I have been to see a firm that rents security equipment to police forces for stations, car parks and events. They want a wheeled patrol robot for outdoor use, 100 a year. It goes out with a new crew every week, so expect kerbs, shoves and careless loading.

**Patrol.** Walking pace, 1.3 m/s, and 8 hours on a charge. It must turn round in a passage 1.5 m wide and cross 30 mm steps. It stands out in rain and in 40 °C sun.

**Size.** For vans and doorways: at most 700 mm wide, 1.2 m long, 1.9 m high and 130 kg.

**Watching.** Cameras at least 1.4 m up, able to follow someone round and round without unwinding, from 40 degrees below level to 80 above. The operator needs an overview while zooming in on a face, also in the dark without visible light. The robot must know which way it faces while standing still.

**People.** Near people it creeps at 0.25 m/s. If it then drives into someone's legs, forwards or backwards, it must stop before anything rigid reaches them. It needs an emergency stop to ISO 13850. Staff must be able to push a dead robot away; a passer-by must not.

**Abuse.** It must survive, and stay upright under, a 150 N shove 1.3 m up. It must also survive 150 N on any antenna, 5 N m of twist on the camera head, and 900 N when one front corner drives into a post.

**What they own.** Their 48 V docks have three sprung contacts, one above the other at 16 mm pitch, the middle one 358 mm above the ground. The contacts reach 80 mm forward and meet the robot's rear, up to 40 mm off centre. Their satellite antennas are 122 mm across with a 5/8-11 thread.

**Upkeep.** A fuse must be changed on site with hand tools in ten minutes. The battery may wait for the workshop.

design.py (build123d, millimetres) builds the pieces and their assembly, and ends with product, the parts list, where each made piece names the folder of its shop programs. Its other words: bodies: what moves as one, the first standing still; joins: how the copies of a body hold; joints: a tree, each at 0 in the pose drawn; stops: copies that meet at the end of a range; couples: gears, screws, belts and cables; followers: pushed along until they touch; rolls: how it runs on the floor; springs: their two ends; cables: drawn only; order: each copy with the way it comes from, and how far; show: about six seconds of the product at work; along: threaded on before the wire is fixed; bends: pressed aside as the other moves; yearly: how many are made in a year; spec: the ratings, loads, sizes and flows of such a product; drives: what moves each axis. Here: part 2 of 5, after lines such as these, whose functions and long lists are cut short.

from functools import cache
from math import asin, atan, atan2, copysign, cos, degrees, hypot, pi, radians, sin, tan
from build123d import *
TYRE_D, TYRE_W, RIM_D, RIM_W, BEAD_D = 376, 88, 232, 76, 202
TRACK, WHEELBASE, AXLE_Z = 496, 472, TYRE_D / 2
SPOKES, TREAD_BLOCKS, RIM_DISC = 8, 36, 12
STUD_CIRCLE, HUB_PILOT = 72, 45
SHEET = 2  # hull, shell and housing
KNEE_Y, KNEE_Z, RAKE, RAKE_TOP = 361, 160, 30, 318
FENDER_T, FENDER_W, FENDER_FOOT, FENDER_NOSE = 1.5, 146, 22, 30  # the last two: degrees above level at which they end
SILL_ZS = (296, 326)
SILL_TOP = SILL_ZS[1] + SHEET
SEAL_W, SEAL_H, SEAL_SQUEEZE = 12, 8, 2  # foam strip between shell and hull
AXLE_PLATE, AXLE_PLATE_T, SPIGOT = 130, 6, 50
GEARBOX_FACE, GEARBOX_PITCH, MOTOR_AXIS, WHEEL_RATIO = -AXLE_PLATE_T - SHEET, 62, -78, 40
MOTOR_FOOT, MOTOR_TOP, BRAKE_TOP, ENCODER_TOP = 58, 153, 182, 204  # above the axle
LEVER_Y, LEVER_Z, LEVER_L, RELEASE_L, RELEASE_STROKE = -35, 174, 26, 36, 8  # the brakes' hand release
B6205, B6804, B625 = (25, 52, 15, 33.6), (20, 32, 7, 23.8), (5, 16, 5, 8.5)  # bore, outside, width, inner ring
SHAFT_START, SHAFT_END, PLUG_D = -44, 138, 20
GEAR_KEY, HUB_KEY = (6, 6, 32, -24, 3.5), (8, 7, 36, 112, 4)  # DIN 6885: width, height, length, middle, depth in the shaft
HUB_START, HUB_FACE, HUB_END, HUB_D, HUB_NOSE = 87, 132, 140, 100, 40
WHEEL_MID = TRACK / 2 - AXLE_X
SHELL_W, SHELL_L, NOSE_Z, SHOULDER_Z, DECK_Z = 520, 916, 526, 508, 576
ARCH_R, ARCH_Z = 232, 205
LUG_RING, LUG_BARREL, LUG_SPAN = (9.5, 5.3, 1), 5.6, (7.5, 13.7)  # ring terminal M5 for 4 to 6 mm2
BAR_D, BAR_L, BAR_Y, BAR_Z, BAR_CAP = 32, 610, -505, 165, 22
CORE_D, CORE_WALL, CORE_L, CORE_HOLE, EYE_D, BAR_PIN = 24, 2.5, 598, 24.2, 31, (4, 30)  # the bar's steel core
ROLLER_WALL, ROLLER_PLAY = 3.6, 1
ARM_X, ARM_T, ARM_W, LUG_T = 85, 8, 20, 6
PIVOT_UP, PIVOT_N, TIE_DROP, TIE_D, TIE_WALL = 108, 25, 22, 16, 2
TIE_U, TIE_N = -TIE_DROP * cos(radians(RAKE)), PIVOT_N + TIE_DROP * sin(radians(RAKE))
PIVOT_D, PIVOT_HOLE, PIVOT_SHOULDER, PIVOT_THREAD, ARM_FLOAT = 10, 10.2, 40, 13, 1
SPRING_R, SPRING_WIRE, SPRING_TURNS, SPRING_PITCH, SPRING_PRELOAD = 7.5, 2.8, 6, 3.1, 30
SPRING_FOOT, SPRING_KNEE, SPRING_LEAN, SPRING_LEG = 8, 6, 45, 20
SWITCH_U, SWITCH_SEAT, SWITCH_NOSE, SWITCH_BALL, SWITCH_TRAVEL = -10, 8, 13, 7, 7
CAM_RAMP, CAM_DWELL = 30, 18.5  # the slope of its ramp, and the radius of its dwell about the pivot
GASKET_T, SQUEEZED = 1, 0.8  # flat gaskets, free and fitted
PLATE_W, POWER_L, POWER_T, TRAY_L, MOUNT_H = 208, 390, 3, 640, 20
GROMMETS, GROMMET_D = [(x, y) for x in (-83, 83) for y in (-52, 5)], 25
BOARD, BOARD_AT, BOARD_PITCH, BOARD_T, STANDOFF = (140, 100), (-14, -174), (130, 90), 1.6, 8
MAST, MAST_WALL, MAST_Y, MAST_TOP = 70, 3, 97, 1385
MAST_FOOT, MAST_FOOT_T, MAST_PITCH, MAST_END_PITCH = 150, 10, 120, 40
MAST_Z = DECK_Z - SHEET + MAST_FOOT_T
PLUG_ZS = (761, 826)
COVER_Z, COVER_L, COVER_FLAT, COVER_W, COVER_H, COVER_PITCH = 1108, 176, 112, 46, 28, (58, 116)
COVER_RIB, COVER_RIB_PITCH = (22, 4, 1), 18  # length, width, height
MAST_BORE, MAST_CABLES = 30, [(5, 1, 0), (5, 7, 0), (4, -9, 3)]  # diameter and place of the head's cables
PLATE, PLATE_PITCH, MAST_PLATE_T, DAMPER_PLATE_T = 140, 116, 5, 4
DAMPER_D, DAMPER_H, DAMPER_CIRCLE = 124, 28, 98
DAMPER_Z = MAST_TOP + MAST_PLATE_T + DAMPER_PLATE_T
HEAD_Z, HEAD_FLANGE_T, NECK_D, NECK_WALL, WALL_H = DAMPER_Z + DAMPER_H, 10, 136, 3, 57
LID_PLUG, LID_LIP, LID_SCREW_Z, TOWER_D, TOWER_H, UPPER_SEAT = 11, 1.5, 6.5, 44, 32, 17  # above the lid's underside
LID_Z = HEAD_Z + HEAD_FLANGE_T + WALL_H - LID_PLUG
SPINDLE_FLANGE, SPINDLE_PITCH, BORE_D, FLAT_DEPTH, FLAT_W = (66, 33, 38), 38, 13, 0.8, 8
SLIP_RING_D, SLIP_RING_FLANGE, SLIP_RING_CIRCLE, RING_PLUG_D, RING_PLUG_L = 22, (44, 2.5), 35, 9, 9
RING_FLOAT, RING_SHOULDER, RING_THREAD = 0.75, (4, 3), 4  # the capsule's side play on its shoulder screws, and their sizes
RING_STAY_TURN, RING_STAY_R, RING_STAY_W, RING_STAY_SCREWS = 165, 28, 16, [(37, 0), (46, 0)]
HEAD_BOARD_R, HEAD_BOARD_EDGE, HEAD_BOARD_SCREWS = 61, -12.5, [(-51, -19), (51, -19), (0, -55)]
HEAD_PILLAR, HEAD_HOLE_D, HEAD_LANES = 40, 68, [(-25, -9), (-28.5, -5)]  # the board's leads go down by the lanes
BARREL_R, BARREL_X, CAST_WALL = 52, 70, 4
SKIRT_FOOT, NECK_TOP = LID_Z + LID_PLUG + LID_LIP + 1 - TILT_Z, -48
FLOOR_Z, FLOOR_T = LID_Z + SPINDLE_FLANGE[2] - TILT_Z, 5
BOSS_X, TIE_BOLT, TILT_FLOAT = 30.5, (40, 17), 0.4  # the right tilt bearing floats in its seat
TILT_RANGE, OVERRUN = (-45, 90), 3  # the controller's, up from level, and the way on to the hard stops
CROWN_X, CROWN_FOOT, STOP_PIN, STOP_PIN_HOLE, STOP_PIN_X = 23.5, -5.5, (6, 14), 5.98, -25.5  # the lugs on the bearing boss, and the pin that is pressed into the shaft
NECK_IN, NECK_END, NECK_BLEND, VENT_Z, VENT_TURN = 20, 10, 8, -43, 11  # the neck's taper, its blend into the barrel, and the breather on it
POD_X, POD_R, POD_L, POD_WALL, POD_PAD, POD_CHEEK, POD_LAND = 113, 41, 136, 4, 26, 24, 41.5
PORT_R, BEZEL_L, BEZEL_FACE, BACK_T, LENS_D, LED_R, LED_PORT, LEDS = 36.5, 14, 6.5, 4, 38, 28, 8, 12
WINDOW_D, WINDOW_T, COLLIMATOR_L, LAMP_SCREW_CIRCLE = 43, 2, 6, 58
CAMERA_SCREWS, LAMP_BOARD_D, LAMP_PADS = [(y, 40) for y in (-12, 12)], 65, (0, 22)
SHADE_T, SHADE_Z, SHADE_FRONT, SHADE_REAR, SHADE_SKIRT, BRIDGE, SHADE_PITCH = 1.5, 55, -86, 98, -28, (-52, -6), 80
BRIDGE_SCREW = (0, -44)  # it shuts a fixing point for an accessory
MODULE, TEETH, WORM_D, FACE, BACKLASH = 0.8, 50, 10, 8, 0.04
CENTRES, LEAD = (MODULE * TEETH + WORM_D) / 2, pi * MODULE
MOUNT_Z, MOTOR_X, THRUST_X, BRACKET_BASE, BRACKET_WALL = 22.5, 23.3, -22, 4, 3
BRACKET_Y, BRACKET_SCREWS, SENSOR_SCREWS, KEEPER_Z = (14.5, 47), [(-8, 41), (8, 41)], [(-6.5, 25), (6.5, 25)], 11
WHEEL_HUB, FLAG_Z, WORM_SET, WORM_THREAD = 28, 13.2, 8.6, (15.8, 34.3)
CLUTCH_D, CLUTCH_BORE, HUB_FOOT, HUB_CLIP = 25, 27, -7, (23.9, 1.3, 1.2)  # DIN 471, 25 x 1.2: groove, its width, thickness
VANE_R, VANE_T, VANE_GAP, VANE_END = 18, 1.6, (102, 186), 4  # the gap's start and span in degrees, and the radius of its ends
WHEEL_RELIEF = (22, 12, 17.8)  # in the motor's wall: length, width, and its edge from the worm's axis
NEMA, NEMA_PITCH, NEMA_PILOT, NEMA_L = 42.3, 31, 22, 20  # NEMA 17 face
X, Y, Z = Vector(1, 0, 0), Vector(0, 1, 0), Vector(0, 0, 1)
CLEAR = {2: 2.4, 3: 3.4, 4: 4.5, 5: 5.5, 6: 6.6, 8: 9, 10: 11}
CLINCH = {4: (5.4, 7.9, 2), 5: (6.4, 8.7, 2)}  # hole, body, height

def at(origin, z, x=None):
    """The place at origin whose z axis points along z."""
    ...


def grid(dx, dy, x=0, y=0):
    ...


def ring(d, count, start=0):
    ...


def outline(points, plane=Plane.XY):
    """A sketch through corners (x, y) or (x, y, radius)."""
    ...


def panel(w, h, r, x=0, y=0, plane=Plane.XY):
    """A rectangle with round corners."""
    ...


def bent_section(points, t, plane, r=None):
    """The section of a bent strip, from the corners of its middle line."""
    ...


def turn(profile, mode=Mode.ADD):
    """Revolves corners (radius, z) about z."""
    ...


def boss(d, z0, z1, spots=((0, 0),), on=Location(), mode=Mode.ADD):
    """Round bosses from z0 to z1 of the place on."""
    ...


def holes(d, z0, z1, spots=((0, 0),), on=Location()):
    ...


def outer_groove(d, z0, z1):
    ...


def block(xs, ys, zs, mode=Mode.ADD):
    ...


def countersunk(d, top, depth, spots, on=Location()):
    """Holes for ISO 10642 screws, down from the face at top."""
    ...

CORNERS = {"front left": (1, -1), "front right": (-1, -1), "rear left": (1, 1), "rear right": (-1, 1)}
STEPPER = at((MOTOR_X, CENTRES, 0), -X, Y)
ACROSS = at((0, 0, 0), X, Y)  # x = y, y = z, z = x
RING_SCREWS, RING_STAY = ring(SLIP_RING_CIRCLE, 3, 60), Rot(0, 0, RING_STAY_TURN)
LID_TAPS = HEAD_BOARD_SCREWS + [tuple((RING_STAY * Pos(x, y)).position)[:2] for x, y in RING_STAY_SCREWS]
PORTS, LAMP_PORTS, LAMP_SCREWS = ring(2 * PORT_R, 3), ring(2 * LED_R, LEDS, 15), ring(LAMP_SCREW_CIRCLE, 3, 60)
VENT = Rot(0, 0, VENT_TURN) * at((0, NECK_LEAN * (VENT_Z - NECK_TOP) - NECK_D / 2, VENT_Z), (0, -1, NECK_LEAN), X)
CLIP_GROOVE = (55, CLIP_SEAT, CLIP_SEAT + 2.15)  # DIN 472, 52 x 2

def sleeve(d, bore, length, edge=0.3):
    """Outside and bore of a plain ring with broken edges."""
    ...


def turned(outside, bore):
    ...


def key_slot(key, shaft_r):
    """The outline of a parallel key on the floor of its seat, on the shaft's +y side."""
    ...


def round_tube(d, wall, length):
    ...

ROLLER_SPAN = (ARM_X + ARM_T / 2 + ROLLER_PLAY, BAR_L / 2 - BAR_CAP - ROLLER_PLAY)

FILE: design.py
MIDDLE_ROLLER_L = 2 * (ARM_X - ROLLER_PLAY) - ARM_T


def make_bumper_bar():
    """The core; it is pinned in the arms, across its neutral axis."""
    with BuildPart() as bar:
        add(round_tube(CORE_D, CORE_WALL, CORE_L))
        holes(BAR_PIN[0], -CORE_D, CORE_D, grid(0, 2 * ARM_X), at((0, 0, 0), -Y, X))
    return bar.part


def make_outer_roller():
    """The bar dips as it gives way; its skin rolls down what it meets, so that friction cannot lock it."""
    return round_tube(BAR_D, ROLLER_WALL, ROLLER_SPAN[1] - ROLLER_SPAN[0])


def make_middle_roller():
    return round_tube(BAR_D, ROLLER_WALL, MIDDLE_ROLLER_L)


def make_bumper_tie():
    """Joins the arms; it carries the cam, and the springs bear on it."""
    return round_tube(TIE_D, TIE_WALL, 2 * ARM_X - ARM_T)


def make_bumper_cam():
    """In the plane of u and n. Its ramp trips the switch in 3 degrees; then the ball rides on the dwell, 4.1 of its 7 mm in, however far the bar goes."""
    ramp = Vector(sin(radians(CAM_RAMP)), -cos(radians(CAM_RAMP)))
    touch = Vector(SWITCH_U, SWITCH_NOSE - SWITCH_BALL / 2) - ramp * SWITCH_BALL / 2
    with BuildPart() as cam:
        with BuildSketch() as plan:
            with Locations((0, PIVOT_N)):
                Circle(CAM_DWELL)
            split(bisect_by=Plane(touch, z_dir=-ramp))
            split(bisect_by=Plane.YZ, keep=Keep.BOTTOM)
            with Locations((TIE_U, TIE_N)):
                Circle(TIE_D / 2 + LUG_T)
            fillet(plan.vertices().filter_by(lambda v: abs((Vector(v) - Y * PIVOT_N).length - CAM_DWELL) < 0.01), 1)
        extrude(amount=LUG_T / 2, both=True)
        holes(TIE_D + 0.05, -LUG_T, LUG_T, [(TIE_U, TIE_N)])
    return cam.part


SPRING_HEADING = 180 - RAKE + degrees(asin((SPRING_R + (SPRING_WIRE + TIE_D) / 2) / TIE_DROP))  # of the leg under the tie
SPRING_WRAP = 360 * SPRING_TURNS + SPRING_HEADING - SPRING_LEAN
SPRING_ENTRY = Vector(0, PIVOT_N) + Vector(0, -SPRING_R).rotate(Axis.Z, SPRING_LEAN)
SPRING_SHIN = (SPRING_ENTRY.Y - SPRING_WIRE / 2 - SPRING_KNEE * (1 - cos(radians(SPRING_LEAN)))) / sin(radians(SPRING_LEAN))
SPRING_TOE = Vector(SPRING_ENTRY.X - SPRING_SHIN * cos(radians(SPRING_LEAN)) - SPRING_KNEE * sin(radians(SPRING_LEAN)) - SPRING_FOOT, SPRING_WIRE / 2)
SPRING_EXIT = Vector(0, PIVOT_N, SPRING_PITCH * SPRING_WRAP / 360) + Vector(0, -SPRING_R).rotate(Axis.Z, SPRING_HEADING)
SPRING_TIP = SPRING_EXIT + X.rotate(Axis.Z, SPRING_HEADING) * SPRING_LEG


def make_bumper_spring():
    """A torsion spring round the pivot screw, in the plane of u and n: its foot lies on the hull, its leg under the tie."""
    with BuildPart() as spring:
        with BuildLine() as foot:
            sole = Line(SPRING_TOE, SPRING_TOE + X * SPRING_FOOT)
            knee = JernArc(sole @ 1, X, SPRING_KNEE, SPRING_LEAN)
            Line(knee @ 1, SPRING_ENTRY)
        with BuildSketch(Plane(SPRING_TOE, z_dir=X)):
            Circle(SPRING_WIRE / 2)
        sweep(path=foot.line)
        boss(SPRING_WIRE, 0, SPRING_LEG, on=at(SPRING_EXIT, SPRING_TIP - SPRING_EXIT))
        add(Pos(0, PIVOT_N, -SPRING_WIRE / 2 - 0.02) * make_ring(2 * SPRING_R + SPRING_WIRE + 0.04, 2 * SPRING_R - SPRING_WIRE - 0.04, SPRING_EXIT.Z + SPRING_WIRE + 0.04))  # the coils
    return spring.part


# ---------------------------------------------------------------- mast

MAST_L, MAST_FRONT = MAST_TOP - MAST_FOOT_T - MAST_Z, at((0, -MAST / 2, -MAST_Z), -Y, X)
COVER_FLANGE = (MAST - 6, COVER_L + 4, 5)


def make_mast_tube():
    with BuildPart() as tube:
        extrude(panel(MAST, MAST, 3.5), MAST_L)
        extrude(panel(MAST - 2 * MAST_WALL, MAST - 2 * MAST_WALL, 0.5), MAST_L, mode=Mode.SUBTRACT)
        holes(10, -MAST_WALL, 0, [(0, z) for z in PLUG_ZS], MAST_FRONT)
        holes(GROMMET_D, -MAST_WALL, 0, [(0, COVER_Z)], MAST_FRONT)  # leads of the microphone and the radio antennas
        holes(3, -MAST_WALL, 0, grid(*COVER_PITCH, y=COVER_Z), MAST_FRONT)
    return tube.part


def make_mast_foot():
    with BuildPart() as foot:
        extrude(panel(MAST_FOOT, MAST_FOOT, 10), MAST_FOOT_T)
        holes(50, 0, MAST_FOOT_T)
        holes(CLEAR[8], 0, MAST_FOOT_T, grid(MAST_PITCH, MAST_PITCH))
    return foot.part


def make_mast_end():
    with BuildPart() as end:
        extrude(panel(MAST, MAST, 3.5), -MAST_FOOT_T)
        holes(MAST_BORE, -MAST_FOOT_T, 0)
        holes(6, -MAST_FOOT_T, 0, grid(MAST_END_PITCH, MAST_END_PITCH))
    return end.part


def head_plate(t):
    with BuildPart() as plate:
        extrude(panel(PLATE, PLATE, 10), t)
        holes(MAST_BORE, 0, t)
        holes(CLEAR[6], 0, t, grid(PLATE_PITCH, PLATE_PITCH))
    return plate.part


def make_mast_plate():
    with BuildPart() as plate:
        add(head_plate(MAST_PLATE_T))
        countersunk(6, MAST_PLATE_T, MAST_PLATE_T, grid(MAST_END_PITCH, MAST_END_PITCH))
    return plate.part


def make_damper_plate():
    with BuildPart() as plate:
        add(head_plate(DAMPER_PLATE_T))
        countersunk(5, 0, DAMPER_PLATE_T, ring(DAMPER_CIRCLE, 4), Rot(180, 0, 0))
    return plate.part


def make_mast_cover():
    """Plastic, for the 4G and Wi-Fi antennas inside it; it also holds the microphone."""
    hump = lambda wall: outline([(wall - COVER_L / 2 + 2 * wall, 0), (COVER_L / 2 - 3 * wall, 0), (COVER_FLAT / 2 - wall / 2, COVER_H - wall, 8), (wall / 2 - COVER_FLAT / 2, COVER_H - wall, 8)], Plane.YZ)
    with BuildPart() as cover:
        extrude(hump(0), COVER_W / 2, both=True)
        fillet(cover.edges().filter_by(lambda e: abs(e.center().X) > COVER_W / 2 - 0.1 and e.center().Z > 1), 3)
        with BuildSketch(Plane.YZ):
            with Locations(*[Pos(y, COVER_H / 2) * Rot(0, 0, -55) for y in (0, -COVER_RIB_PITCH)]):
                SlotOverall(*COVER_RIB[:2])
        extrude(amount=COVER_W / 2 + COVER_RIB[2], both=True)
        extrude(panel(*COVER_FLANGE), 2)
        extrude(hump(2.5), COVER_W / 2 - 2.5, both=True, mode=Mode.SUBTRACT)
        boss(15, COVER_H - 9, COVER_H - 2)
        holes(10, 0, COVER_H - 2.5)
        holes(2.5, 0, COVER_H, ring(5, 4, 45))
        holes(CLEAR[3], 0, 2, grid(*COVER_PITCH))
    return cover.part


def make_cover_gasket():
    with BuildPart() as gasket:
        extrude(panel(*COVER_FLANGE), GASKET_T)
        extrude(panel(COVER_W, COVER_L - 12, 3), GASKET_T, mode=Mode.SUBTRACT)
        holes(CLEAR[3], 0, GASKET_T, grid(*COVER_PITCH))
    return gasket.part


# ---------------------------------------------------------------- camera head

LID_R, PAN_SEAT_R, PAN_SEAL_R, JOURNAL_R = NECK_D / 2 - NECK_WALL - 0.1, B6804[1] / 2, 17.5, B6804[0] / 2  # 6804: the outer rings slide into H7 seats, the inner rings are pressed on
LID_SCREWS = [Rot(0, 0, a) * at((NECK_D / 2, 0, 0), X, Y) for a in (-45, 75, 195)]
LID_OUTSIDE = [(LID_R - 0.5, 0), (LID_R, 0.5), (LID_R, LID_PLUG), (NECK_D / 2, LID_PLUG), (NECK_D / 2, LID_PLUG + LID_LIP), (TOWER_D / 2 + 2, LID_PLUG + LID_LIP),
               (TOWER_D / 2, LID_PLUG + LID_LIP + 2), (TOWER_D / 2, TOWER_H - 0.5), (TOWER_D / 2 - 0.5, TOWER_H)]
LID_BORE = [(PAN_SEAL_R + 0.4, TOWER_H), (PAN_SEAL_R, TOWER_H - 0.6), (PAN_SEAL_R, UPPER_SEAT + B6804[2]), (PAN_SEAT_R, UPPER_SEAT + B6804[2]), (PAN_SEAT_R, UPPER_SEAT), (14, UPPER_SEAT),
            (14, B6804[2]), (PAN_SEAT_R, B6804[2]), (PAN_SEAT_R, 0.3), (PAN_SEAT_R + 0.3, 0)]
LID_GROOVE = (2 * LID_R - 2.2, 1.5, 3.6)  # for an O-ring of 1.5, inside of the lid's screws
WALL_BORE = [(NECK_D / 2 - NECK_WALL + 0.5, WALL_H), (NECK_D / 2 - NECK_WALL, WALL_H - 1.2), (NECK_D / 2 - NECK_WALL, 0)]
SPINDLE_FOOT = HUB_FOOT - MOUNT_Z
SPINDLE_OUTSIDE = [(JOURNAL_R - 0.5, SPINDLE_FOOT), (JOURNAL_R - 0.015, SPINDLE_FOOT + 0.5), (JOURNAL_R - 0.015, -1), (JOURNAL_R + 0.003, 0), (JOURNAL_R + 0.003, UPPER_SEAT + B6804[2]), (11, UPPER_SEAT + B6804[2]), (11, SPINDLE_FLANGE[1]),
                   (SPINDLE_FLANGE[0] / 2, SPINDLE_FLANGE[1]), (SPINDLE_FLANGE[0] / 2, SPINDLE_FLANGE[2]), (JOURNAL_R, SPINDLE_FLANGE[2]), (JOURNAL_R, SPINDLE_FLANGE[2] + 3.5), (JOURNAL_R - 0.5, SPINDLE_FLANGE[2] + 4)]
SPINDLE_BORE = [(BORE_D / 2 + 1, SPINDLE_FLANGE[2] + 4), (BORE_D / 2, SPINDLE_FLANGE[2] + 3), (BORE_D / 2, SPINDLE_FOOT + 1), (BORE_D / 2 + 1, SPINDLE_FOOT)]
TILT_END, TILT_COLLAR, POD_SET = POD_X - POD_PAD, BOSS_X - MOUNT_Z + HUB_FOOT, POD_R - 5.5
POD_SEAL_R, POD_STEP, POD_RAMP = 9.5, POD_SET - 3, 20  # the bore steps down behind the set screws, so the O-ring passes their holes free; lead-in to ISO 3601-2
POD_RAMP_L = (JOURNAL_R - POD_SEAL_R) / tan(radians(POD_RAMP))
POD_BORE = [(0, 0), (POD_R, 0), (POD_R, JOURNAL_R), (POD_STEP, JOURNAL_R), (POD_STEP - POD_RAMP_L, POD_SEAL_R), (0, POD_SEAL_R)]
TILT_STEP = POD_X - POD_STEP - 0.5
TILT_TIP = [(JOURNAL_R - 0.015, TILT_STEP), (POD_SEAL_R - 0.015, TILT_STEP + POD_RAMP_L), (POD_SEAL_R - 0.015, TILT_END - 1.5), (POD_SEAL_R - 0.8, TILT_END)]
TILT_GROOVES = [(2 * POD_SEAL_R - 2.4, s * (TILT_END - 3.3) - 1.05, s * (TILT_END - 3.3) + 1.05) for s in (1, -1)]  # for O-rings of 1.5, inside of the set screws
TILT_OUTSIDE = [*[(r, -z) for r, z in TILT_TIP[::-1]], (JOURNAL_R - 0.015, -BOSS_X - 9), (JOURNAL_R + 0.003, -BOSS_X - 8), (JOURNAL_R + 0.003, TILT_FLOAT - BOSS_X), (11.5, TILT_FLOAT - BOSS_X), (11.5, TILT_COLLAR),
                (JOURNAL_R + 0.003, TILT_COLLAR), (JOURNAL_R + 0.003, BOSS_X + 8), (JOURNAL_R - 0.015, BOSS_X + 9), *TILT_TIP]
TILT_BORE = [(BORE_D / 2 + 1, TILT_END), (BORE_D / 2, TILT_END - 1.73), (BORE_D / 2, 1.73 - TILT_END), (BORE_D / 2 + 1, -TILT_END)]
TILT_FLATS, CABLE_SLOT = (POD_SET - POD_X, BOSS_X - MOUNT_Z + FLAG_Z, POD_X - POD_SET), (-18, 22, 9)  # the slot's middle, length and width: it opens beside the motor, opposite the stop pin
TILT_STOPS, TILT_MIDDLE = (TILT_RANGE[0] - OVERRUN, TILT_RANGE[1] + OVERRUN), sum(TILT_RANGE) / 2
PIN_SWEEP = [(0, 0), *[tuple((Y * 26).rotate(Axis.Z, angle - TILT_MIDDLE))[:2] for angle in (TILT_STOPS[0], TILT_MIDDLE, TILT_STOPS[1])]]  # of the stop pin's axis, across the boss
WHEEL_RIM, VANE_ZS = MODULE * (TEETH / 2 + 1.5), (FLAG_Z - VANE_T / 2, FLAG_Z + VANE_T / 2)
WHEEL_BORE = [(CLUTCH_BORE / 2 + 0.3, FACE / 2), (CLUTCH_BORE / 2, FACE / 2 - 0.3), (CLUTCH_BORE / 2, -FACE / 2)]
CLUTCH_OUTSIDE = [(CLUTCH_D / 2 - 0.5, HUB_FOOT), (CLUTCH_D / 2, HUB_FOOT + 0.5), (CLUTCH_D / 2, FACE / 2), (CLUTCH_BORE / 2 + 1, FACE / 2), (CLUTCH_BORE / 2 + 1, VANE_ZS[0]), (VANE_R, VANE_ZS[0]),
                  (VANE_R, VANE_ZS[1]), (WHEEL_HUB / 2, VANE_ZS[1]), (WHEEL_HUB / 2, MOUNT_Z - 3), (11.5, MOUNT_Z)]
CLUTCH_INSIDE = [(JOURNAL_R + 0.04, MOUNT_Z), (JOURNAL_R + 0.04, HUB_FOOT + 0.3), (JOURNAL_R + 0.34, HUB_FOOT)]
CLUTCH_GROOVE, VANE_PATH = (HUB_CLIP[0], -FACE / 2 - HUB_CLIP[1], -FACE / 2), CLUTCH_BORE / 2 + 1.2 + VANE_END
WORM_TIP, WORM_ROOT, WORM_SHOULDER = WORM_D / 2 + MODULE, WORM_D / 2 - 1.25 * MODULE, MOTOR_X - THRUST_X - B625[2]
WORM_NECK = WORM_ROOT - 0.1
WORM_BLANK = [(WORM_NECK, WORM_THREAD[0]), (WORM_TIP, WORM_THREAD[0] + WORM_TIP - WORM_NECK), (WORM_TIP, WORM_THREAD[1] - WORM_TIP + WORM_NECK), (WORM_NECK, WORM_THREAD[1])]  # chamfered, so the thread runs out blunt
WORM_OUTSIDE = [(5.5, 3.8), (6, 4.3), (6, WORM_THREAD[0] - 4), (WORM_NECK, WORM_THREAD[0] - 4), *WORM_BLANK, (WORM_NECK, WORM_SHOULDER),
                (2.5, WORM_SHOULDER), (2.5, WORM_SHOULDER + 9.5), (2, WORM_SHOULDER + 10)]
WORM_SOCKET, WORM_START = 23, MOTOR_X - 4.5 * LEAD
BEZEL_OUTSIDE = [(POD_R, 0), (POD_R, BEZEL_L - 1), (POD_R - 1, BEZEL_L)]
BEZEL_FLOOR, BEZEL_RECESS = BEZEL_L - BEZEL_FACE, LAMP_BOARD_D / 2 + 0.2
BEZEL_BORE = [(WINDOW_D / 2 + 0.1, BEZEL_L), (WINDOW_D / 2 + 0.1, BEZEL_L - WINDOW_T), (LENS_D / 2, BEZEL_L - WINDOW_T), (LENS_D / 2, BEZEL_FLOOR), (BEZEL_RECESS, BEZEL_FLOOR), (BEZEL_RECESS, 0)]
HOUSING_SIDE = at((0, 0, 0), -Y, X)  # x across, y = z, z = -y
STOP_PIN_AT = Rot(0, 0, TILT_MIDDLE) * HOUSING_SIDE * Pos(0, STOP_PIN_X)  # it stands upright in the middle of the range


def flat(middle):
    """A set screw's flat on the -y side of a 20 mm shaft."""
    block((-JOURNAL_R, JOURNAL_R), (-2 * JOURNAL_R, FLAT_DEPTH - JOURNAL_R), (middle - FLAT_W / 2, middle + FLAT_W / 2), Mode.SUBTRACT)


def make_head_flange():
    with BuildPart() as flange:
        extrude(panel(PLATE, PLATE, 10), HEAD_FLANGE_T)
        holes(HEAD_HOLE_D, 0, HEAD_FLANGE_T)  # passes the slip ring, its stay and the head's tails
        countersunk(5, HEAD_FLANGE_T, HEAD_FLANGE_T, ring(DAMPER_CIRCLE, 4, 45))
    return flange.part


def make_head_wall():
    with BuildPart() as wall:
        turn([(NECK_D / 2, 0), (NECK_D / 2, WALL_H)] + WALL_BORE)
        for screw in LID_SCREWS:
            countersunk(3, 0, NECK_WALL + 1, [(0, WALL_H - LID_PLUG + LID_SCREW_Z)], screw)
    return wall.part


def make_head_lid():
    """Closes the base. It carries the pan bearings above, and the pan drive, the board and the slip ring below, so all are wired in the open."""
    with BuildPart() as lid:
        turn(LID_OUTSIDE + LID_BORE)
        outer_groove(*LID_GROOVE)
        holes(4, 0, 8.5, BRACKET_SCREWS)
        holes(3.3, 0, LID_PLUG - 1, BRACKET_SCREWS)
        holes(3, 0, 7.5, LID_TAPS)
        holes(2.5, 0, 9.5, LID_TAPS)
        for screw in LID_SCREWS:
            holes(3, -11, 0, [(0, LID_SCREW_Z)], screw)
            holes(2.5, -13, 0, [(0, LID_SCREW_Z)], screw)
    return lid.part


def make_slip_ring_stay():
    """Hangs from the lid. It keeps the capsule from turning and dropping, and leaves it free to follow the spindle."""
    top, toe = LID_Z - HEAD_Z - SHEET / 2, RING_STAY_SCREWS[-1][0] + 6
    with BuildPart() as stay:
        extrude(bent_section([(0, SHEET / 2), (RING_STAY_R, SHEET / 2), (RING_STAY_R, top), (toe, top)], SHEET, Plane.XZ), RING_STAY_W / 2, both=True)
        boss(SLIP_RING_FLANGE[0], 0, SHEET)
        holes(SLIP_RING_D + 2 * RING_FLOAT + 0.5, 0, SHEET)
        holes(3, 0, SHEET, RING_SCREWS)
        holes(CLEAR[3], top - SHEET, top + SHEET, RING_STAY_SCREWS)
    return stay.part


def make_pan_spindle():
    with BuildPart() as spindle:
        turn(SPINDLE_OUTSIDE + SPINDLE_BORE)
        holes(CLEAR[4], *SPINDLE_FLANGE[1:], grid(SPINDLE_PITCH, SPINDLE_PITCH))
        flat(FLAG_Z - MOUNT_Z)
    return spindle.part


def pan_body(wall, foot):
    """The neck and barrel of the pan body, wall inside its skin."""
    r = NECK_D / 2 - wall
    with BuildPart() as body:
        turn([(0, foot), *([(r, foot, 0.8), (r, NECK_TOP)] if wall else [(r, foot), (r, NECK_TOP, 30)]), (r - NECK_IN, NECK_END), (0, NECK_END)])
        revolve(outline([(wall - BARREL_X, 0), (BARREL_X - wall, 0), (BARREL_X - wall, BARREL_R - wall, 2), (wall - BARREL_X, BARREL_R - wall, 2)]), Axis.X)
        if not wall:
            fillet(body.edges().filter_by(GeomType.BSPLINE), NECK_BLEND)
    return body.part


def pan_room(stock=0):
    """The hollows of one half, round its bosses; stock is left where the bracket's pad is faced."""
    (y, z), end = BRACKET_SCREWS[1], BARREL_X - CAST_WALL
    with BuildSketch() as section:
        Circle(BARREL_R - CAST_WALL)
        for side in (-1, 1):
            SlotCenterPoint((side * (TIE_BOLT[0] + 12), TIE_BOLT[1] + 5), (side * TIE_BOLT[0], TIE_BOLT[1]), 13, mode=Mode.SUBTRACT)
        fillet(section.vertices().filter_by(lambda v: v.Y > 1 and Vector(v).length > BARREL_R - CAST_WALL - 0.1), 1.5)
    with BuildPart() as room:
        add(pan_body(CAST_WALL, FLOOR_Z + FLOOR_T))
        turn([(0, SKIRT_FOOT), (NECK_D / 2 - CAST_WALL, SKIRT_FOOT), (NECK_D / 2 - CAST_WALL, FLOOR_Z, 1.5), (0, FLOOR_Z)])
        revolve(outline([(CROWN_X, 0), (BARREL_X, 0), (BARREL_X, 23), (end, 23), (end, 20, 1.5), (CROWN_X, 20)]), Axis.X, mode=Mode.SUBTRACT)
        with BuildSketch(Plane.YZ):  # ribs for the tie screws
            add(panel(2 * BARREL_X, BARREL_X, 1, y=BARREL_X / 2 + 2))
            add(section.sketch, mode=Mode.SUBTRACT)
        extrude(amount=BARREL_X, both=True, mode=Mode.SUBTRACT)
        extrude(panel(2 * y + 9, 9, 4, y=-z, plane=Plane.YZ.offset(BOSS_X - stock)), BARREL_X, mode=Mode.SUBTRACT)
    return room.part


def make_pan_half():
    """Both halves are one casting: each has one tapped boss and one counterbored boss. Their faces meet on flange sealant.
    Two lugs are left of the bearing boss's crown: the hard stops of the tilt."""
    y, z = TIE_BOLT
    with BuildPart() as half:
        add(pan_body(0, SKIRT_FOOT))
        add(pan_room(), mode=Mode.SUBTRACT)
        split(bisect_by=Plane.YZ)
        holes(2 * JOURNAL_R + 0.6, FLOOR_Z, FLOOR_Z + FLOOR_T)
        holes(28, BOSS_X, BARREL_X, on=ACROSS)
        holes(2 * PAN_SEAT_R, CROWN_X, BOSS_X + B6804[2], on=ACROSS)
        with BuildSketch(Plane.YZ.offset(CROWN_X)):
            Polygon(*PIN_SWEEP, align=None)
            offset(amount=STOP_PIN[0] / 2)
            with Locations((0, CROWN_FOOT)):  # room for the drive
                Rectangle(44, 18, align=(Align.CENTER, Align.MAX))
        extrude(amount=BOSS_X - CROWN_X, mode=Mode.SUBTRACT)
        holes(2 * PAN_SEAL_R, BARREL_X - 7.5, BARREL_X, on=ACROSS)
        holes(7, 0, 5, [(-y, z), (y, z)], ACROSS)  # dowel sleeves
        holes(CLEAR[4], 0, 12, [(y, z)], ACROSS)
        holes(8, 12, BARREL_X, [(y, z)], ACROSS)
        for spots, start, depth in (([(-y, z)], 5, 11), ([(a, -b) for a, b in BRACKET_SCREWS], BOSS_X, 10)):
            holes(4, start, start + depth, spots, ACROSS)
            holes(3.3, start, start + depth + 3, spots, ACROSS)
        holes(4, FLOOR_Z, FLOOR_Z + FLOOR_T, grid(0, SPINDLE_PITCH, x=SPINDLE_PITCH / 2))
        holes(4, -CAST_WALL - 1, 0, on=VENT)
    return half.part


def make_tilt_shaft():
    middle, length, width = CABLE_SLOT
    with BuildPart() as shaft:
        turn(TILT_OUTSIDE + TILT_BORE)
        for groove in TILT_GROOVES:
            outer_groove(*groove)
        for place in TILT_FLATS:
            flat(place)
        extrude(Rot(0, 0, TILT_MIDDLE) * key_slot((width, 0, length, middle, 0), 0), 2 * JOURNAL_R, mode=Mode.SUBTRACT)
        holes(STOP_PIN_HOLE, 0, 2 * JOURNAL_R, on=STOP_PIN_AT)
    return shaft.part


def make_worm():
    """Right-handed, one start, case-hardened and polished; z runs from the motor's face."""
    gap = lambda r: (LEAD / 2 + BACKLASH) / 2 + (r - WORM_D / 2) * tan(radians(20))
    over = WORM_TIP + 0.2
    groove = outline([(WORM_ROOT, -gap(WORM_ROOT)), (over, -gap(over)), (over, gap(over)), (WORM_ROOT, gap(WORM_ROOT))], Plane.XZ)
    one_turn = Solid.sweep(groove.face(), Edge.make_helix(LEAD, LEAD, WORM_D / 2), is_frenet=True)
    with BuildPart() as thread:
        add(Rot(0, 0, 90) * turned(WORM_BLANK, [(0, z) for z in WORM_THREAD[::-1]]))
        for k in range(10):
            add(Pos(0, 0, WORM_START + k * LEAD) * one_turn, mode=Mode.SUBTRACT)
    with BuildPart() as worm:
        turn(WORM_OUTSIDE + [(0, WORM_OUTSIDE[-1][1]), (0, WORM_OUTSIDE[0][1])])
        holes(2 * WORM_D, *WORM_THREAD)
        add(thread.part)
        holes(5.02, 0, WORM_SOCKET)
        holes(3, -WORM_D, 0, [(0, WORM_SET)], HOUSING_SIDE)
    return worm.part


def make_clutch_hub():
    """Its vane shades the home switch on one side of home only, so the controller knows which way to seek, also after a slip."""
    with BuildPart() as hub:
        turn(CLUTCH_OUTSIDE + CLUTCH_INSIDE)
        outer_groove(*CLUTCH_GROOVE)
        with BuildSketch(Plane.XY.offset(VANE_ZS[0])):
            SlotArc(CenterArc((0, 0), VANE_PATH, *VANE_GAP, mode=Mode.PRIVATE), 2 * VANE_END)
        extrude(amount=VANE_T, mode=Mode.SUBTRACT)
        holes(4, 0, WHEEL_HUB, [(0, FLAG_Z)], HOUSING_SIDE)  # set screw
    return hub.part


MOTOR_WALL = ((MOTOR_X - BRACKET_WALL, MOTOR_X), (CENTRES - 19.3, BRACKET_Y[1]), (-21, MOUNT_Z))
THRUST_WALL = ((THRUST_X, THRUST_X + 6), (BRACKET_Y[0], 2 * CENTRES - BRACKET_Y[0]), (-16, MOUNT_Z))
BRACKET_PLAN = [(THRUST_X, BRACKET_Y[0]), (MOTOR_WALL[0][0], BRACKET_Y[0], 5.5), (MOTOR_WALL[0][0], MOTOR_WALL[1][0]), (MOTOR_X, MOTOR_WALL[1][0]), (MOTOR_X, BRACKET_Y[1]), (THRUST_X, BRACKET_Y[1])]

def make_drive_bracket():
    with BuildPart() as bracket:
        extrude(outline(BRACKET_PLAN, Plane.XY.offset(MOUNT_Z)), BRACKET_BASE, dir=-Z)
        block(*MOTOR_WALL)
        block(*THRUST_WALL)
        length, width, edge = WHEEL_RELIEF
        with BuildSketch(Plane(STEPPER * Pos(-edge - width / 2, 0))):
            SlotOverall(length, width, rotation=90)
        extrude(amount=BRACKET_WALL, mode=Mode.SUBTRACT)
        holes(NEMA_PILOT + 0.1, 0, BRACKET_WALL, on=STEPPER)
        holes(CLEAR[3], 0, BRACKET_WALL, grid(NEMA_PITCH, NEMA_PITCH), STEPPER)
        holes(B625[1], THRUST_X, THRUST_X + B625[2], [(CENTRES, 0)], ACROSS)
        holes(13, *THRUST_WALL[0], [(CENTRES, 0)], ACROSS)
        holes(4, *THRUST_WALL[0], grid(0, 2 * KEEPER_Z, x=CENTRES), ACROSS)
        holes(CLEAR[4], 0, MOUNT_Z, BRACKET_SCREWS)  # their play sets the backlash
        holes(2, 0, MOUNT_Z, SENSOR_SCREWS)
    return bracket.part


def pod_section(hollow=True):
    """Round, with a thick cheek toward the pan body and a land for the sunshade."""
    with BuildSketch() as room:
        Circle(POD_R - POD_WALL)
        with Locations((POD_PAD + POD_R, 0)):
            Rectangle(2 * POD_R, 2 * POD_R, mode=Mode.SUBTRACT)
        with Locations(*PORTS[1:], (-PORT_R, 0)):
            Circle(4.4, mode=Mode.SUBTRACT)
        fillet(room.vertices(), 1.5)
    with BuildSketch() as section:
        Circle(POD_R)
        with Locations((POD_R / 2 + 5, 0)):
            RectangleRounded(POD_R - 10, 2 * POD_CHEEK, 3)
        with Locations((5 - POD_LAND, 0)):
            RectangleRounded(10, 14, 1)
        if hollow:
            add(room.sketch, mode=Mode.SUBTRACT)
    return section.sketch


def make_pod():
    """An extrusion, the same on both sides."""
    with BuildPart() as pod:
        extrude(pod_section(), POD_L / 2, both=True)
        revolve(outline(POD_BORE), Axis.X, mode=Mode.SUBTRACT)
        holes(5, -POD_R, POD_R, [(POD_SET, 0)], HOUSING_SIDE)
        holes(CLEAR[3], 0, POD_R, CAMERA_SCREWS, ACROSS)
        holes(7.5, POD_R - 4, POD_R, CAMERA_SCREWS, ACROSS)
        holes(4, -POD_LAND, 5.6 - POD_LAND, grid(0, SHADE_PITCH), ACROSS)
        holes(3.3, -POD_LAND, 7.1 - POD_LAND, grid(0, SHADE_PITCH), ACROSS)
        for end in (Pos(0, 0, POD_L / 2), Pos(0, 0, -POD_L / 2) * Rot(180, 0, 0)):
            holes(3, -9, 0, PORTS, end)
            holes(2.5, -11, 0, PORTS, end)
    return pod.part


def make_pod_bezel():
    """Its metal parts the lamps from the camera's window; its back seals round the screws."""
    with BuildPart() as bezel:
        turn(BEZEL_OUTSIDE + BEZEL_BORE)
        holes(LED_PORT, BEZEL_FLOOR, BEZEL_L, LAMP_PORTS)
        holes(2, BEZEL_FLOOR, BEZEL_FLOOR + 3.5, LAMP_SCREWS)
        holes(1.6, BEZEL_FLOOR, BEZEL_FLOOR + 4.5, LAMP_SCREWS)
        holes(CLEAR[3], 0, BEZEL_L, PORTS)
        holes(6, BEZEL_L - 3, BEZEL_L, PORTS)
    return bezel.part


def make_lamp_pad():
    """Leads the lamp board's heat into the bezel, and shuts each lamp into its port."""
    with BuildPart() as pad:
        boss(LAMP_BOARD_D, 0, GASKET_T)
        holes(LENS_D, 0, GASKET_T)
        holes(LED_PORT - 2, 0, GASKET_T, LAMP_PORTS)
        holes(CLEAR[2], 0, GASKET_T, LAMP_SCREWS)
    return pad.part


def make_pod_back():
    with BuildPart() as back:
        extrude(pod_section(hollow=False), BACK_T)
        holes(CLEAR[3], 0, BACK_T, PORTS)
    return back.part


def make_pod_gasket():
    with BuildPart() as gasket:
        boss(2 * POD_R, 0, GASKET_T)
        holes(62, 0, GASKET_T)
        holes(CLEAR[3], 0, GASKET_T, PORTS)
    return gasket.part


def make_sunshade():
    """Two hoods rolled over the pods, and the bridge between them."""
    x, z = POD_X + POD_LAND + SHADE_T / 2, SHADE_Z + SHADE_T / 2
    with BuildPart() as shade:
        extrude(bent_section([(-x, SHADE_SKIRT), (-x, z), (x, z), (x, SHADE_SKIRT)], SHADE_T, Plane.XZ.offset(-SHADE_REAR), POD_LAND), SHADE_REAR - SHADE_FRONT, dir=-Y)
        for y in (BRIDGE[0] - 100, BRIDGE[1] + 100):
            extrude(panel(2 * (POD_X - POD_R), 200, 12, y=y), 2 * SHADE_Z, mode=Mode.SUBTRACT)
        extrude(outline([(SHADE_FRONT, 10), (SHADE_FRONT, SHADE_SKIRT), (SHADE_FRONT + 26, SHADE_SKIRT)], Plane.YZ), 2 * POD_X, both=True, mode=Mode.SUBTRACT)
        corners = [(s * (POD_X - POD_R), y, z) for s in (-1, 1) for y in (SHADE_FRONT, SHADE_REAR)] + [(s * x, SHADE_REAR, SHADE_SKIRT) for s in (-1, 1)]
        fillet([shade.edges().sort_by(lambda e: (e.center() - Vector(corner)).length)[0] for corner in corners], 6)  # they stand at eye height
        holes(CLEAR[4], -2 * POD_X, 2 * POD_X, grid(SHADE_PITCH, 0), ACROSS)
        holes(CLINCH[4][0], SHADE_Z, SHADE_Z + SHADE_T, [BRIDGE_SCREW])
    return shade.part


def make_control_board():
    with BuildPart() as board:
        extrude(panel(*BOARD, 3), BOARD_T)
        holes(3.2, 0, BOARD_T, grid(*BOARD_PITCH))
    return board.part


def make_head_board():
    with BuildPart() as board:
        boss(2 * HEAD_BOARD_R, 0, BOARD_T)
        split(bisect_by=Plane.XZ.offset(-HEAD_BOARD_EDGE))
        holes(3.2, 0, BOARD_T, HEAD_BOARD_SCREWS)
    return board.part


def make_lamp_board():
    with BuildPart() as board:
        boss(LAMP_BOARD_D, 0, BOARD_T)
        holes(33, 0, BOARD_T)
        holes(2.2, 0, BOARD_T, LAMP_SCREWS)
    return board.part


# ---------------------------------------------------------------- bought: fasteners and bearings

PITCH = {2: 0.4, 3: 0.5, 4: 0.7, 5: 0.8, 6: 1, 8: 1.25, 10: 1.5}
CAP_HEAD = {2: 3.8, 3: 5.5, 4: 7, 5: 8.5, 6: 10, 8: 13}
BUTTON_HEAD = {3: 5.7, 4: 7.6, 5: 9.5, 6: 10.5, 8: 14}
THIN_NUT = {5: (8, 2.5), 8: (13, 4)}  # across flats, height
LOCK_NUT = {4: (7, 3.2, 5), 6: (10, 5.2, 7)}  # across flats, height of the hexagon and over the insert


def hexagon(across, z0, z1, mode=Mode.ADD):
    with BuildSketch(Plane.XY.offset(z0)) as sketch:
        RegularPolygon(across / 2, 6, major_radius=False)
    extrude(sketch.sketch, z1 - z0, mode=mode)


@cache
def make_screw(name):
    """A socket screw by its name, such as ISO4762 M4x12."""
    norm, size = name.split(" M")
    d, length = map(int, size.split("x"))
    top, key = {"ISO4762": (d, 0.8), "ISO7380": (0.55 * d, 0.63), "ISO10642": (0, 0.63), "ISO4026": (0, 0.5)}[norm]
    head = {"ISO4762": lambda: [(d / 2, 0), (CAP_HEAD[d] / 2, 0), (CAP_HEAD[d] / 2, top)],
            "ISO7380": lambda: [(d / 2, 0), (BUTTON_HEAD[d] / 2, 0), (BUTTON_HEAD[d] / 2, 0.1 * d), (0.7 * d, 0.38 * d), (0.42 * d, top)],
            "ISO10642": lambda: [(d / 2, -0.62 * d), (1.12 * d, 0)], "ISO4026": lambda: [(d / 2, 0)]}[norm]()
    with BuildPart() as screw:
        turn([(0, -length), (0.4 * d, -length), (d / 2, 0.1 * d - length), *head, (0, top)])
        hexagon(key * d, top - 0.4 * d, top, Mode.SUBTRACT)
    return screw.part


@cache
def make_nut(d, across, height):
    with BuildPart() as nut:
        hexagon(across, 0, height)
        holes(d, 0, height)
    return nut.part


@cache
def make_lock_nut(d):
    across, height, top = LOCK_NUT[d]
    with BuildPart() as nut:
        hexagon(across, 0, height)
        turn([(0, height), (0.47 * across, height), (0.4 * across, top), (0, top)])
        holes(d, 0, top)
    return nut.part


@cache
def make_ring(d, bore, length):
    with BuildPart() as part:
        boss(d, 0, length)
        if bore:
            holes(bore, 0, length)
    return part.part


@cache
def make_clinch_nut(d):
    shank, body, height = CLINCH[d]
    return turned([(shank / 2, -0.9), (shank / 2, 0), (body / 2, 0), (body / 2, height)], [(d / 2, height), (d / 2, -0.9)])


def make_wheel_nut():
    with BuildPart() as nut:
        hexagon(16, 0, 8)
        turn([(0, 8), (7.6, 8), (7.6, 20, 7.4), (0, 20)])
        holes(10, 0, 12)
    return nut.part


def make_stud(d, length):
    return turned([(0, -length), (d / 2 - 0.6, -length), (d / 2, 0.6 - length), (d / 2, 0)], [(0, 0)])


def make_pillar(d, across, length, stud):
    """Hexagon standoff, with its stud below."""
    with BuildPart() as pillar:
        hexagon(across, 0, length)
        boss(d, -stud, 0)
        holes(d, length - min(length - 1, 2.4 * d), length)
    return pillar.part


def make_board_spacer():
    return make_nut(3, 5.5, STANDOFF)


def make_pivot_screw():
    """ISO 7379, 10 x 40, M8."""
    r, tip = PIVOT_D / 2 - 0.02, -PIVOT_SHOULDER - PIVOT_THREAD
    with BuildPart() as screw:
        turn([(0, tip), (4, tip), (4, -PIVOT_SHOULDER), (r, -PIVOT_SHOULDER), (r, 0), (8, 0), (8, 7), (0, 7)])
        hexagon(5, 3, 7, Mode.SUBTRACT)
    return screw.part


def make_ring_screw():
    """A shoulder screw, 4 x 3, M3; z = 0 is the end of its shoulder."""
    d, length = RING_SHOULDER
    with BuildPart() as screw:
        turn([(0, -RING_THREAD), (1.5, -RING_THREAD), (1.5, 0), (d / 2, 0), (d / 2, length), (3.5, length), (3.5, length + 3), (0, length + 3)])
        hexagon(2.5, length + 1.2, length + 3, Mode.SUBTRACT)
    return screw.part


def make_charge_lug():
    (d, hole, t), (start, end) = LUG_RING, LUG_SPAN
    with BuildPart() as lug:
        boss(d, 0, t)
        block((0, start + 0.6), (-2.4, 2.4), (0, t))
        holes(hole, 0, t)
        boss(LUG_BARREL, start, end, [(0, LUG_BARREL / 2)], ACROSS)
        holes(LUG_BARREL - 2 * t, start, end, [(0, LUG_BARREL / 2)], ACROSS)
    return lug.part


def make_key(key, shaft_r):
    with BuildPart() as part:
        extrude(key_slot(key, shaft_r), key[1])
    return part.part


def make_inner_ring(bearing):
    bore, _, width, land = bearing
    r, edge = bore / 2, 0.3 if width < 10 else 1
    return turned([(land / 2, 0), (land / 2, width)], [(r + edge, width), (r, width - edge), (r, edge), (r + edge, 0)])


def make_outer_ring(bearing):
    """With the balls and seals."""
    _, outside, width, land = bearing
    return turned(*sleeve(outside, land + 0.2, width, 0.3 if width < 10 else 1))


def make_lip_seal(d, outside):
    """7 wide, open toward z = 0."""
    r, rim = d / 2, outside / 2
    return turned([(rim - 1.5, 0), (rim, 0), (rim, 7), (r + 1.5, 7)], [(r + 1.4, 5), (r, 2), (r + 1.6, 0.4), (r + 2.4, 0.8), (r + 2.4, 5.2), (rim - 1.5, 5.2)])


def make_circlip():
    with BuildPart() as clip:
        add(make_ring(CLIP_GROOVE[0], 46, 2))
        block((-5, 5), (0, 30), (0, 2), Mode.SUBTRACT)
    return clip.part


def make_o_ring(bore):
    with BuildPart() as o_ring:
        Torus(bore / 2 + 0.75, 0.75)
    return o_ring.part


def slit_sleeve(d, bore, length, slit):
    """A spring pin or a tolerance ring, as fitted."""
    with BuildPart() as part:
        add(turned(*sleeve(d, bore, length)))
        block((-slit / 2, slit / 2), (0, d), (0, length), Mode.SUBTRACT)
    return part.part


def make_clutch_clip():
    """DIN 471, 25 x 1.2, in its groove."""
    groove, _, t = HUB_CLIP
    with BuildPart() as clip:
        boss(groove + 4.8, 0, t, [(0, 0.6)])
        block((-6, 6), (-15.2, -10), (0, t))
        holes(groove, 0, t)
        block((-2, 2), (-groove, 0), (0, t), Mode.SUBTRACT)
        holes(2, 0, t, grid(8, 0, y=-13.5))
    return clip.part


def make_buffer(height, d, stud):
    with BuildPart() as buffer:
        boss(20, 0, height)
        boss(d, -stud, 0)
    return buffer.part


def hull_line(above):
    """Sills and fenders from the side, so far above their upper faces."""
    length, foot = SHELL_L - 2 * (SHEET + SEAL_W), SILL_ZS[0] - SEAL_H
    with BuildSketch(Plane.YZ) as line:
        with Locations(*grid(WHEELBASE, 0, y=ARCH_Z)):
            Circle(ARCH_R + FENDER_T + above)
        with Locations((0, foot)):
            Rectangle(length, SILL_ZS[0] + FENDER_T + above - foot, align=(Align.CENTER, Align.MIN))
        with Locations(*grid(length - 100, 0, y=foot)):
            Rectangle(100, SILL_TOP + above - foot, align=(Align.CENTER, Align.MIN))
        with Locations((0, foot)):
            Rectangle(length, DECK_Z, align=(Align.CENTER, Align.MIN), mode=Mode.INTERSECT)
    return line.sketch


def make_flank_seal():
    with BuildPart() as seal:
        extrude(hull_line(SEAL_H - SEAL_SQUEEZE), SEAL_W, dir=-X)
        extrude(hull_line(-SEAL_SQUEEZE), SEAL_W, dir=-X, mode=Mode.SUBTRACT)
    return seal.part


def make_end_seal():
    with BuildPart() as seal:
        block((SHEET - SHELL_W / 2, SHELL_W / 2 - SHEET), (0, SEAL_W), (-SEAL_SQUEEZE, SEAL_H - SEAL_SQUEEZE))
    return seal.part


def make_slab(w, h, t):
    with BuildPart() as slab:
        extrude(panel(w, h, 1), t)
    return slab.part


def make_edge_trim(w, h, r, t):
    """A U-section round the edge of a window in sheet, whose face is z = 0."""
    with BuildPart() as trim:
        extrude(panel(w + 8, h + 8, r + 4, plane=Plane.XY.offset(1.5)), -t - 3)
        extrude(panel(w + 10, h + 10, r), -t, mode=Mode.SUBTRACT)
        extrude(panel(w, h, r), -t)
        extrude(panel(w - 4, h - 4, r - 2), t + 2, both=True, mode=Mode.SUBTRACT)
    return trim.part


def make_mast_bung():
    """Closed round the head's cables in the damper plate, it carries their weight; its nose seals the mast's top."""
    top = DAMPER_Z - MAST_TOP
    with BuildPart() as bung:
        turn([(0, -MAST_FOOT_T), (MAST_BORE / 2 - 0.5, -MAST_FOOT_T), (MAST_BORE / 2 + 0.5, 2 - MAST_FOOT_T), (MAST_BORE / 2 + 0.5, top), (MAST_BORE / 2 + 2, top), (MAST_BORE / 2 + 2, top + 2), (0, top + 2)])
        for d, x, y in MAST_CABLES:
            holes(d + 0.1, -MAST_FOOT_T, top + 2, [(x, y)])
    return bung.part


def make_tray_mount():
    with BuildPart() as mount:
        boss(20, 0, MOUNT_H)
        boss(6, -18, 0)
        holes(6, MOUNT_H - 7, MOUNT_H)
    return mount.part


def make_grommet(t):
    r = GROMMET_D / 2
    return turned([(r - 0.5, -t - 3), (r + 0.8, -t), (r, -t), (r, 0), (r + 3, 0), (r + 3, 2, 0.8)], [(r - 3, 2), (r - 3, -t - 3)])


def make_hole_plug():
    return turned([(0, -7), (4, -7), (5.6, -MAST_WALL), (5, -MAST_WALL), (5, 0), (6.5, 0), (6, 1.2)], [(0, 1.8)])


def make_bar_cap():
    """Stretched over the core's end; it keeps the roller on."""
    depth, bore = CORE_L / 2 - BAR_L / 2 + BAR_CAP, CORE_D / 2 - 0.3
    return turned([(bore + 0.5, 0), (BAR_D / 2 - 0.5, 0), (BAR_D / 2 - 0.5, BAR_CAP, 10)], [(0, BAR_CAP), (0, depth), (bore, depth), (bore, 1)])


# ---------------------------------------------------------------- bought: wheels and drives

VALVE = Rot(0, 0, 22.5) * at((87, 0, 19), (-1, 0, 2), Y)


def make_rim():
    """Cast alloy, eight spokes; z = 0 is the middle of the tyre."""
    r, w, bead, face = RIM_D / 2, RIM_W / 2, BEAD_D / 2, HUB_FACE - WHEEL_MID
    well = [(r, w, 2), (r, w - 6), (bead + 3, w - 8), (bead, w - 10), (bead, 14), (94, 8), (94, -10), (bead, -16), (bead, 10 - w), (bead + 3, 8 - w), (r, 6 - w), (r, -w, 2)]
    disc = [(r - 6, -w), (bead - 2, 5 - w, 4), (bead - 4, -18), (90, -12), (90, 8), (50, face), (HUB_PILOT / 2, face), (HUB_PILOT / 2, face + RIM_DISC), (50, face + RIM_DISC),
            (74, 21, 40), (93, 19, 3), (bead - 3, w - 6, 5), (r - 6, w)]
    window = outline([(52, -8, 7), (87, -21, 13), (87, 21, 13), (52, 8, 7)])
    with BuildPart() as rim:
        turn(well + disc)
        extrude([window.face().rotate(Axis.Z, 360 / SPOKES * k) for k in range(SPOKES)], w, mode=Mode.SUBTRACT)
        holes(CLEAR[10], 0, w, ring(STUD_CIRCLE, 4, 45))
        boss(7, -4, 16, on=VALVE)
    return rim.part


def make_tyre():
    r, w, bead, lip = TYRE_D / 2, TYRE_W / 2, BEAD_D / 2, RIM_W / 2 - 6
    with BuildSketch(Plane.XZ) as carcass:
        with BuildLine():
            Polyline((bead + 16, lip - 7), (bead, lip - 11), (bead, lip - 4), (bead + 3, lip - 2), (RIM_D / 2, lip), (RIM_D / 2 + 3, lip + 5))
            ThreePointArc((RIM_D / 2 + 3, lip + 5), (144, w), (r - 24, w - 4))
            Line((r - 24, w - 4), (r - 22, w - 2))
            ThreePointArc((r - 22, w - 2), (r - 6, 25), (r, 0))
            Line((r, 0), (r - 9, 0))
            ThreePointArc((r - 9, 0), (156, w - 8), (bead + 16, lip - 7))
        make_face()
        mirror(about=Plane.XZ)
        with Locations((r, 0), (r - 2, 15), (r - 2, -15)):  # tread grooves
            Rectangle(8, 3, mode=Mode.SUBTRACT)
    with BuildPart() as tyre:
        revolve(carcass.sketch, Axis.Z)
        with Locations(*[Rot(0, 0, 360 / TREAD_BLOCKS * (k + s / 4)) * Pos(r - 9, 0, 33 * s) * Rot(0, -42 * s, 0) for k in range(TREAD_BLOCKS) for s in (-1, 1)]):
            Box(9, 4, 27, mode=Mode.SUBTRACT)
    return tyre.part


MOTOR = at((0, 0, MOTOR_AXIS), Y, X)  # in the axle's frame: z up, y toward the middle of the hull
MOTOR_SOCKETS = [(0, 34, MOTOR_TOP), (22, 22, BRAKE_TOP), (0, 0, ENCODER_TOP + 6)]  # phases, brake, encoder
MOTOR_TURNS = [Rot(0, 0, 90 * sx * sy) for sx, sy in CORNERS.values()]  # the sockets face the battery bay


def make_gearbox():
    """Bevel stage 4:1 and planetary stage 10:1."""
    with BuildPart() as gearbox:
        extrude(panel(80, 80, 8, plane=Plane.XY.offset(GEARBOX_FACE)), -10)
        boss(SPIGOT - 0.04, GEARBOX_FACE, GEARBOX_FACE + 4.5)
        boss(72, MOTOR_AXIS + 30, GEARBOX_FACE - 10)
        extrude(panel(60, 60, 6, plane=Plane(MOTOR).offset(-32)), 32 + MOTOR_FOOT)
        holes(30.1, MOTOR_AXIS - 12, 0)
        holes(14.1, 0, MOTOR_FOOT, on=MOTOR)
        holes(52.2, MOTOR_AXIS + 7.4, MOTOR_AXIS + 15.6)
        holes(6, GEARBOX_FACE - 10, GEARBOX_FACE, grid(GEARBOX_PITCH, GEARBOX_PITCH))
    return gearbox.part


def make_gearbox_output():
    with BuildPart() as output:
        boss(30, MOTOR_AXIS - 11.9, GEARBOX_FACE + 4)
        boss(52, MOTOR_AXIS + 7.5, MOTOR_AXIS + 15.5)  # crown wheel
        holes(PLUG_D, SHAFT_START - 3, 0)
        block((-GEAR_KEY[0] / 2, GEAR_KEY[0] / 2), (0, PLUG_D / 2 + 2.8), (SHAFT_START - 3, 0), Mode.SUBTRACT)
    return output.part


def motor_socket(k):
    x, y, z = MOTOR_SOCKETS[k]
    boss(12, z - 18, z, [(x, y)])


def make_motor_stator():
    with BuildPart() as stator:
        extrude(panel(60, 60, 9, plane=Plane.XY.offset(MOTOR_FOOT)), MOTOR_TOP - MOTOR_FOOT)
        motor_socket(0)
        holes(31, MOTOR_FOOT + 14, MOTOR_TOP - 14)
        holes(14.1, MOTOR_FOOT, MOTOR_FOOT + 14)
        holes(8.1, MOTOR_FOOT, MOTOR_TOP)
    return stator.part


def make_motor_rotor():
    with BuildPart() as rotor:
        boss(14, 15.5, MOTOR_FOOT + 16)
        boss(30, MOTOR_FOOT + 14.1, MOTOR_TOP - 14.1)
        boss(8, MOTOR_TOP - 16, ENCODER_TOP - 5)
    return rotor.part


LEVER = at((-LEVER_L / 2, LEVER_Y, LEVER_Z), Z, Y)  # in the motor's frame; it turns about x


def make_motor_brake():
    """With a pin for its release lever, and an anchor for the cable's sheath."""
    end = LEVER_L / 2
    with BuildPart() as brake:
        boss(56, MOTOR_TOP, BRAKE_TOP)
        motor_socket(1)
        block((-end - 5, end + 5), (LEVER_Y + 2.6, -20), (MOTOR_TOP, LEVER_Z + 5))
        boss(3, -3, 3, on=LEVER * ACROSS)
        boss(6, -3.8, -2.6, on=LEVER * ACROSS)
        block((end - 5, end + 5), (LEVER_Y - 5, -20), (MOTOR_TOP, MOTOR_TOP + 4))
        holes(5.1, MOTOR_TOP, MOTOR_TOP + 4, [(end, LEVER_Y)])
        holes(8.1, MOTOR_TOP, BRAKE_TOP)
    return brake.part


def make_brake_lever():
    with BuildPart() as lever:
        with BuildSketch(Plane.YZ):
            SlotCenterPoint((-LEVER_L / 2, 0), (0, 0), 7)
            Circle(1.55, mode=Mode.SUBTRACT)
        extrude(amount=2.5, both=True)
    return lever.part


def make_motor_encoder():
    with BuildPart() as encoder:
        turn([(0, BRAKE_TOP), (24, BRAKE_TOP), (24, ENCODER_TOP, 3), (0, ENCODER_TOP)])
        motor_socket(2)
        holes(8.1, BRAKE_TOP, ENCODER_TOP - 4)
    return encoder.part


def wheel_gap(z):
    """The room that the worm's thread sweeps out between two teeth of its wheel, in the plane z."""
    pitch, hob = MODULE * TEETH / 2, WORM_D / 2 + 1.25 * MODULE
    root, top = CENTRES - (hob ** 2 - z ** 2) ** 0.5, WHEEL_RIM + 0.2

    def flank(r, side):
        reach = []
        for angle in (radians(k / 4) for k in range(-120, 121)):
            x, y = r * sin(angle), CENTRES - r * cos(angle)
            if hypot(y, z) < hob + 0.05:
                half = (LEAD / 2 + BACKLASH) / 2 - (hypot(y, z) - WORM_D / 2) * tan(radians(20))
                reach.append(half / pitch + side * (angle - (x + LEAD * atan2(z, y) / 2 / pi) / pitch))
        return side * r * sin(max(reach)), r * cos(max(reach))

    left, right = ([flank(r, side) for r in (root, (root + top) / 2, top)] for side in (-1, 1))
    with BuildSketch(Plane.XY.offset(z)) as gap:
        with BuildLine():
            ThreePointArc(*right)
            Line(right[-1], left[-1])
            ThreePointArc(*left[::-1])
            Line(left[0], right[0])
        make_face()
    return gap.sketch


def make_worm_wheel():
    """Throated: its teeth wrap the worm and bear along lines. The rim slips on its hub at 5 N m."""
    with BuildPart() as gap:
        loft([wheel_gap(k * (FACE + 0.4) / 4) for k in range(-2, 3)])
    with BuildPart() as wheel:
        turn([(WHEEL_RIM, -FACE / 2), (WHEEL_RIM, FACE / 2)] + WHEEL_BORE)
        Torus(CENTRES, WORM_D / 2 - MODULE, mode=Mode.SUBTRACT)
        with PolarLocations(0, TEETH, 180 / TEETH):
            add(gap.part, mode=Mode.SUBTRACT)
    return wheel.part


STEPPER_PLUG = (-NEMA / 2 - 2.5, 5, -13)


def make_stepper():
    with BuildPart() as stepper:
        with BuildSketch() as frame:
            Rectangle(NEMA, NEMA)
            chamfer(frame.vertices(), 4.5)
        extrude(amount=-NEMA_L)
        boss(NEMA_PILOT, 0, 2)
        block((-NEMA / 2 - 5, -NEMA / 2), (-5, 5), (-16, -10))
        holes(5.1, 3 - NEMA_L, 2)
        holes(3, -4.5, 0, grid(NEMA_PITCH, NEMA_PITCH))
    return stepper.part


def make_stepper_shaft():
    with BuildPart() as shaft:
        boss(5, 3 - NEMA_L, 22)
        block((-3, 3), (2, 3), (7, 22), Mode.SUBTRACT)
    return shaft.part


def make_home_switch():
    """In the drive's frame: a fork round the path of the vane."""
    foot = MOUNT_Z - BRACKET_BASE
    with BuildPart() as switch:
        block((-3, 3), (15.5, 29), (8, foot))
        block((-9, 9), (22, 28), (foot - 2, foot))
        block((-3, 3), (15, 20.5), (FLAG_Z - 2, FLAG_Z + 2), Mode.SUBTRACT)
        holes(CLEAR[2], 0, foot, SENSOR_SCREWS)
    return switch.part


SLIP_RING_L = LID_Z + SPINDLE_FOOT - 2 - HEAD_Z


def make_slip_ring():
    """Its flange floats on three shoulder screws: 0.75 to each side, and 0.5 along the axis."""
    (flange, t), (pin, shoulder) = SLIP_RING_FLANGE, RING_SHOULDER
    with BuildPart() as capsule:
        boss(flange, -shoulder, t - shoulder)
        boss(SLIP_RING_D, -8, SLIP_RING_L)
        holes(8.1, 4, SLIP_RING_L)
        holes(pin + 2 * RING_FLOAT, -shoulder, 0, RING_SCREWS)
    return capsule.part
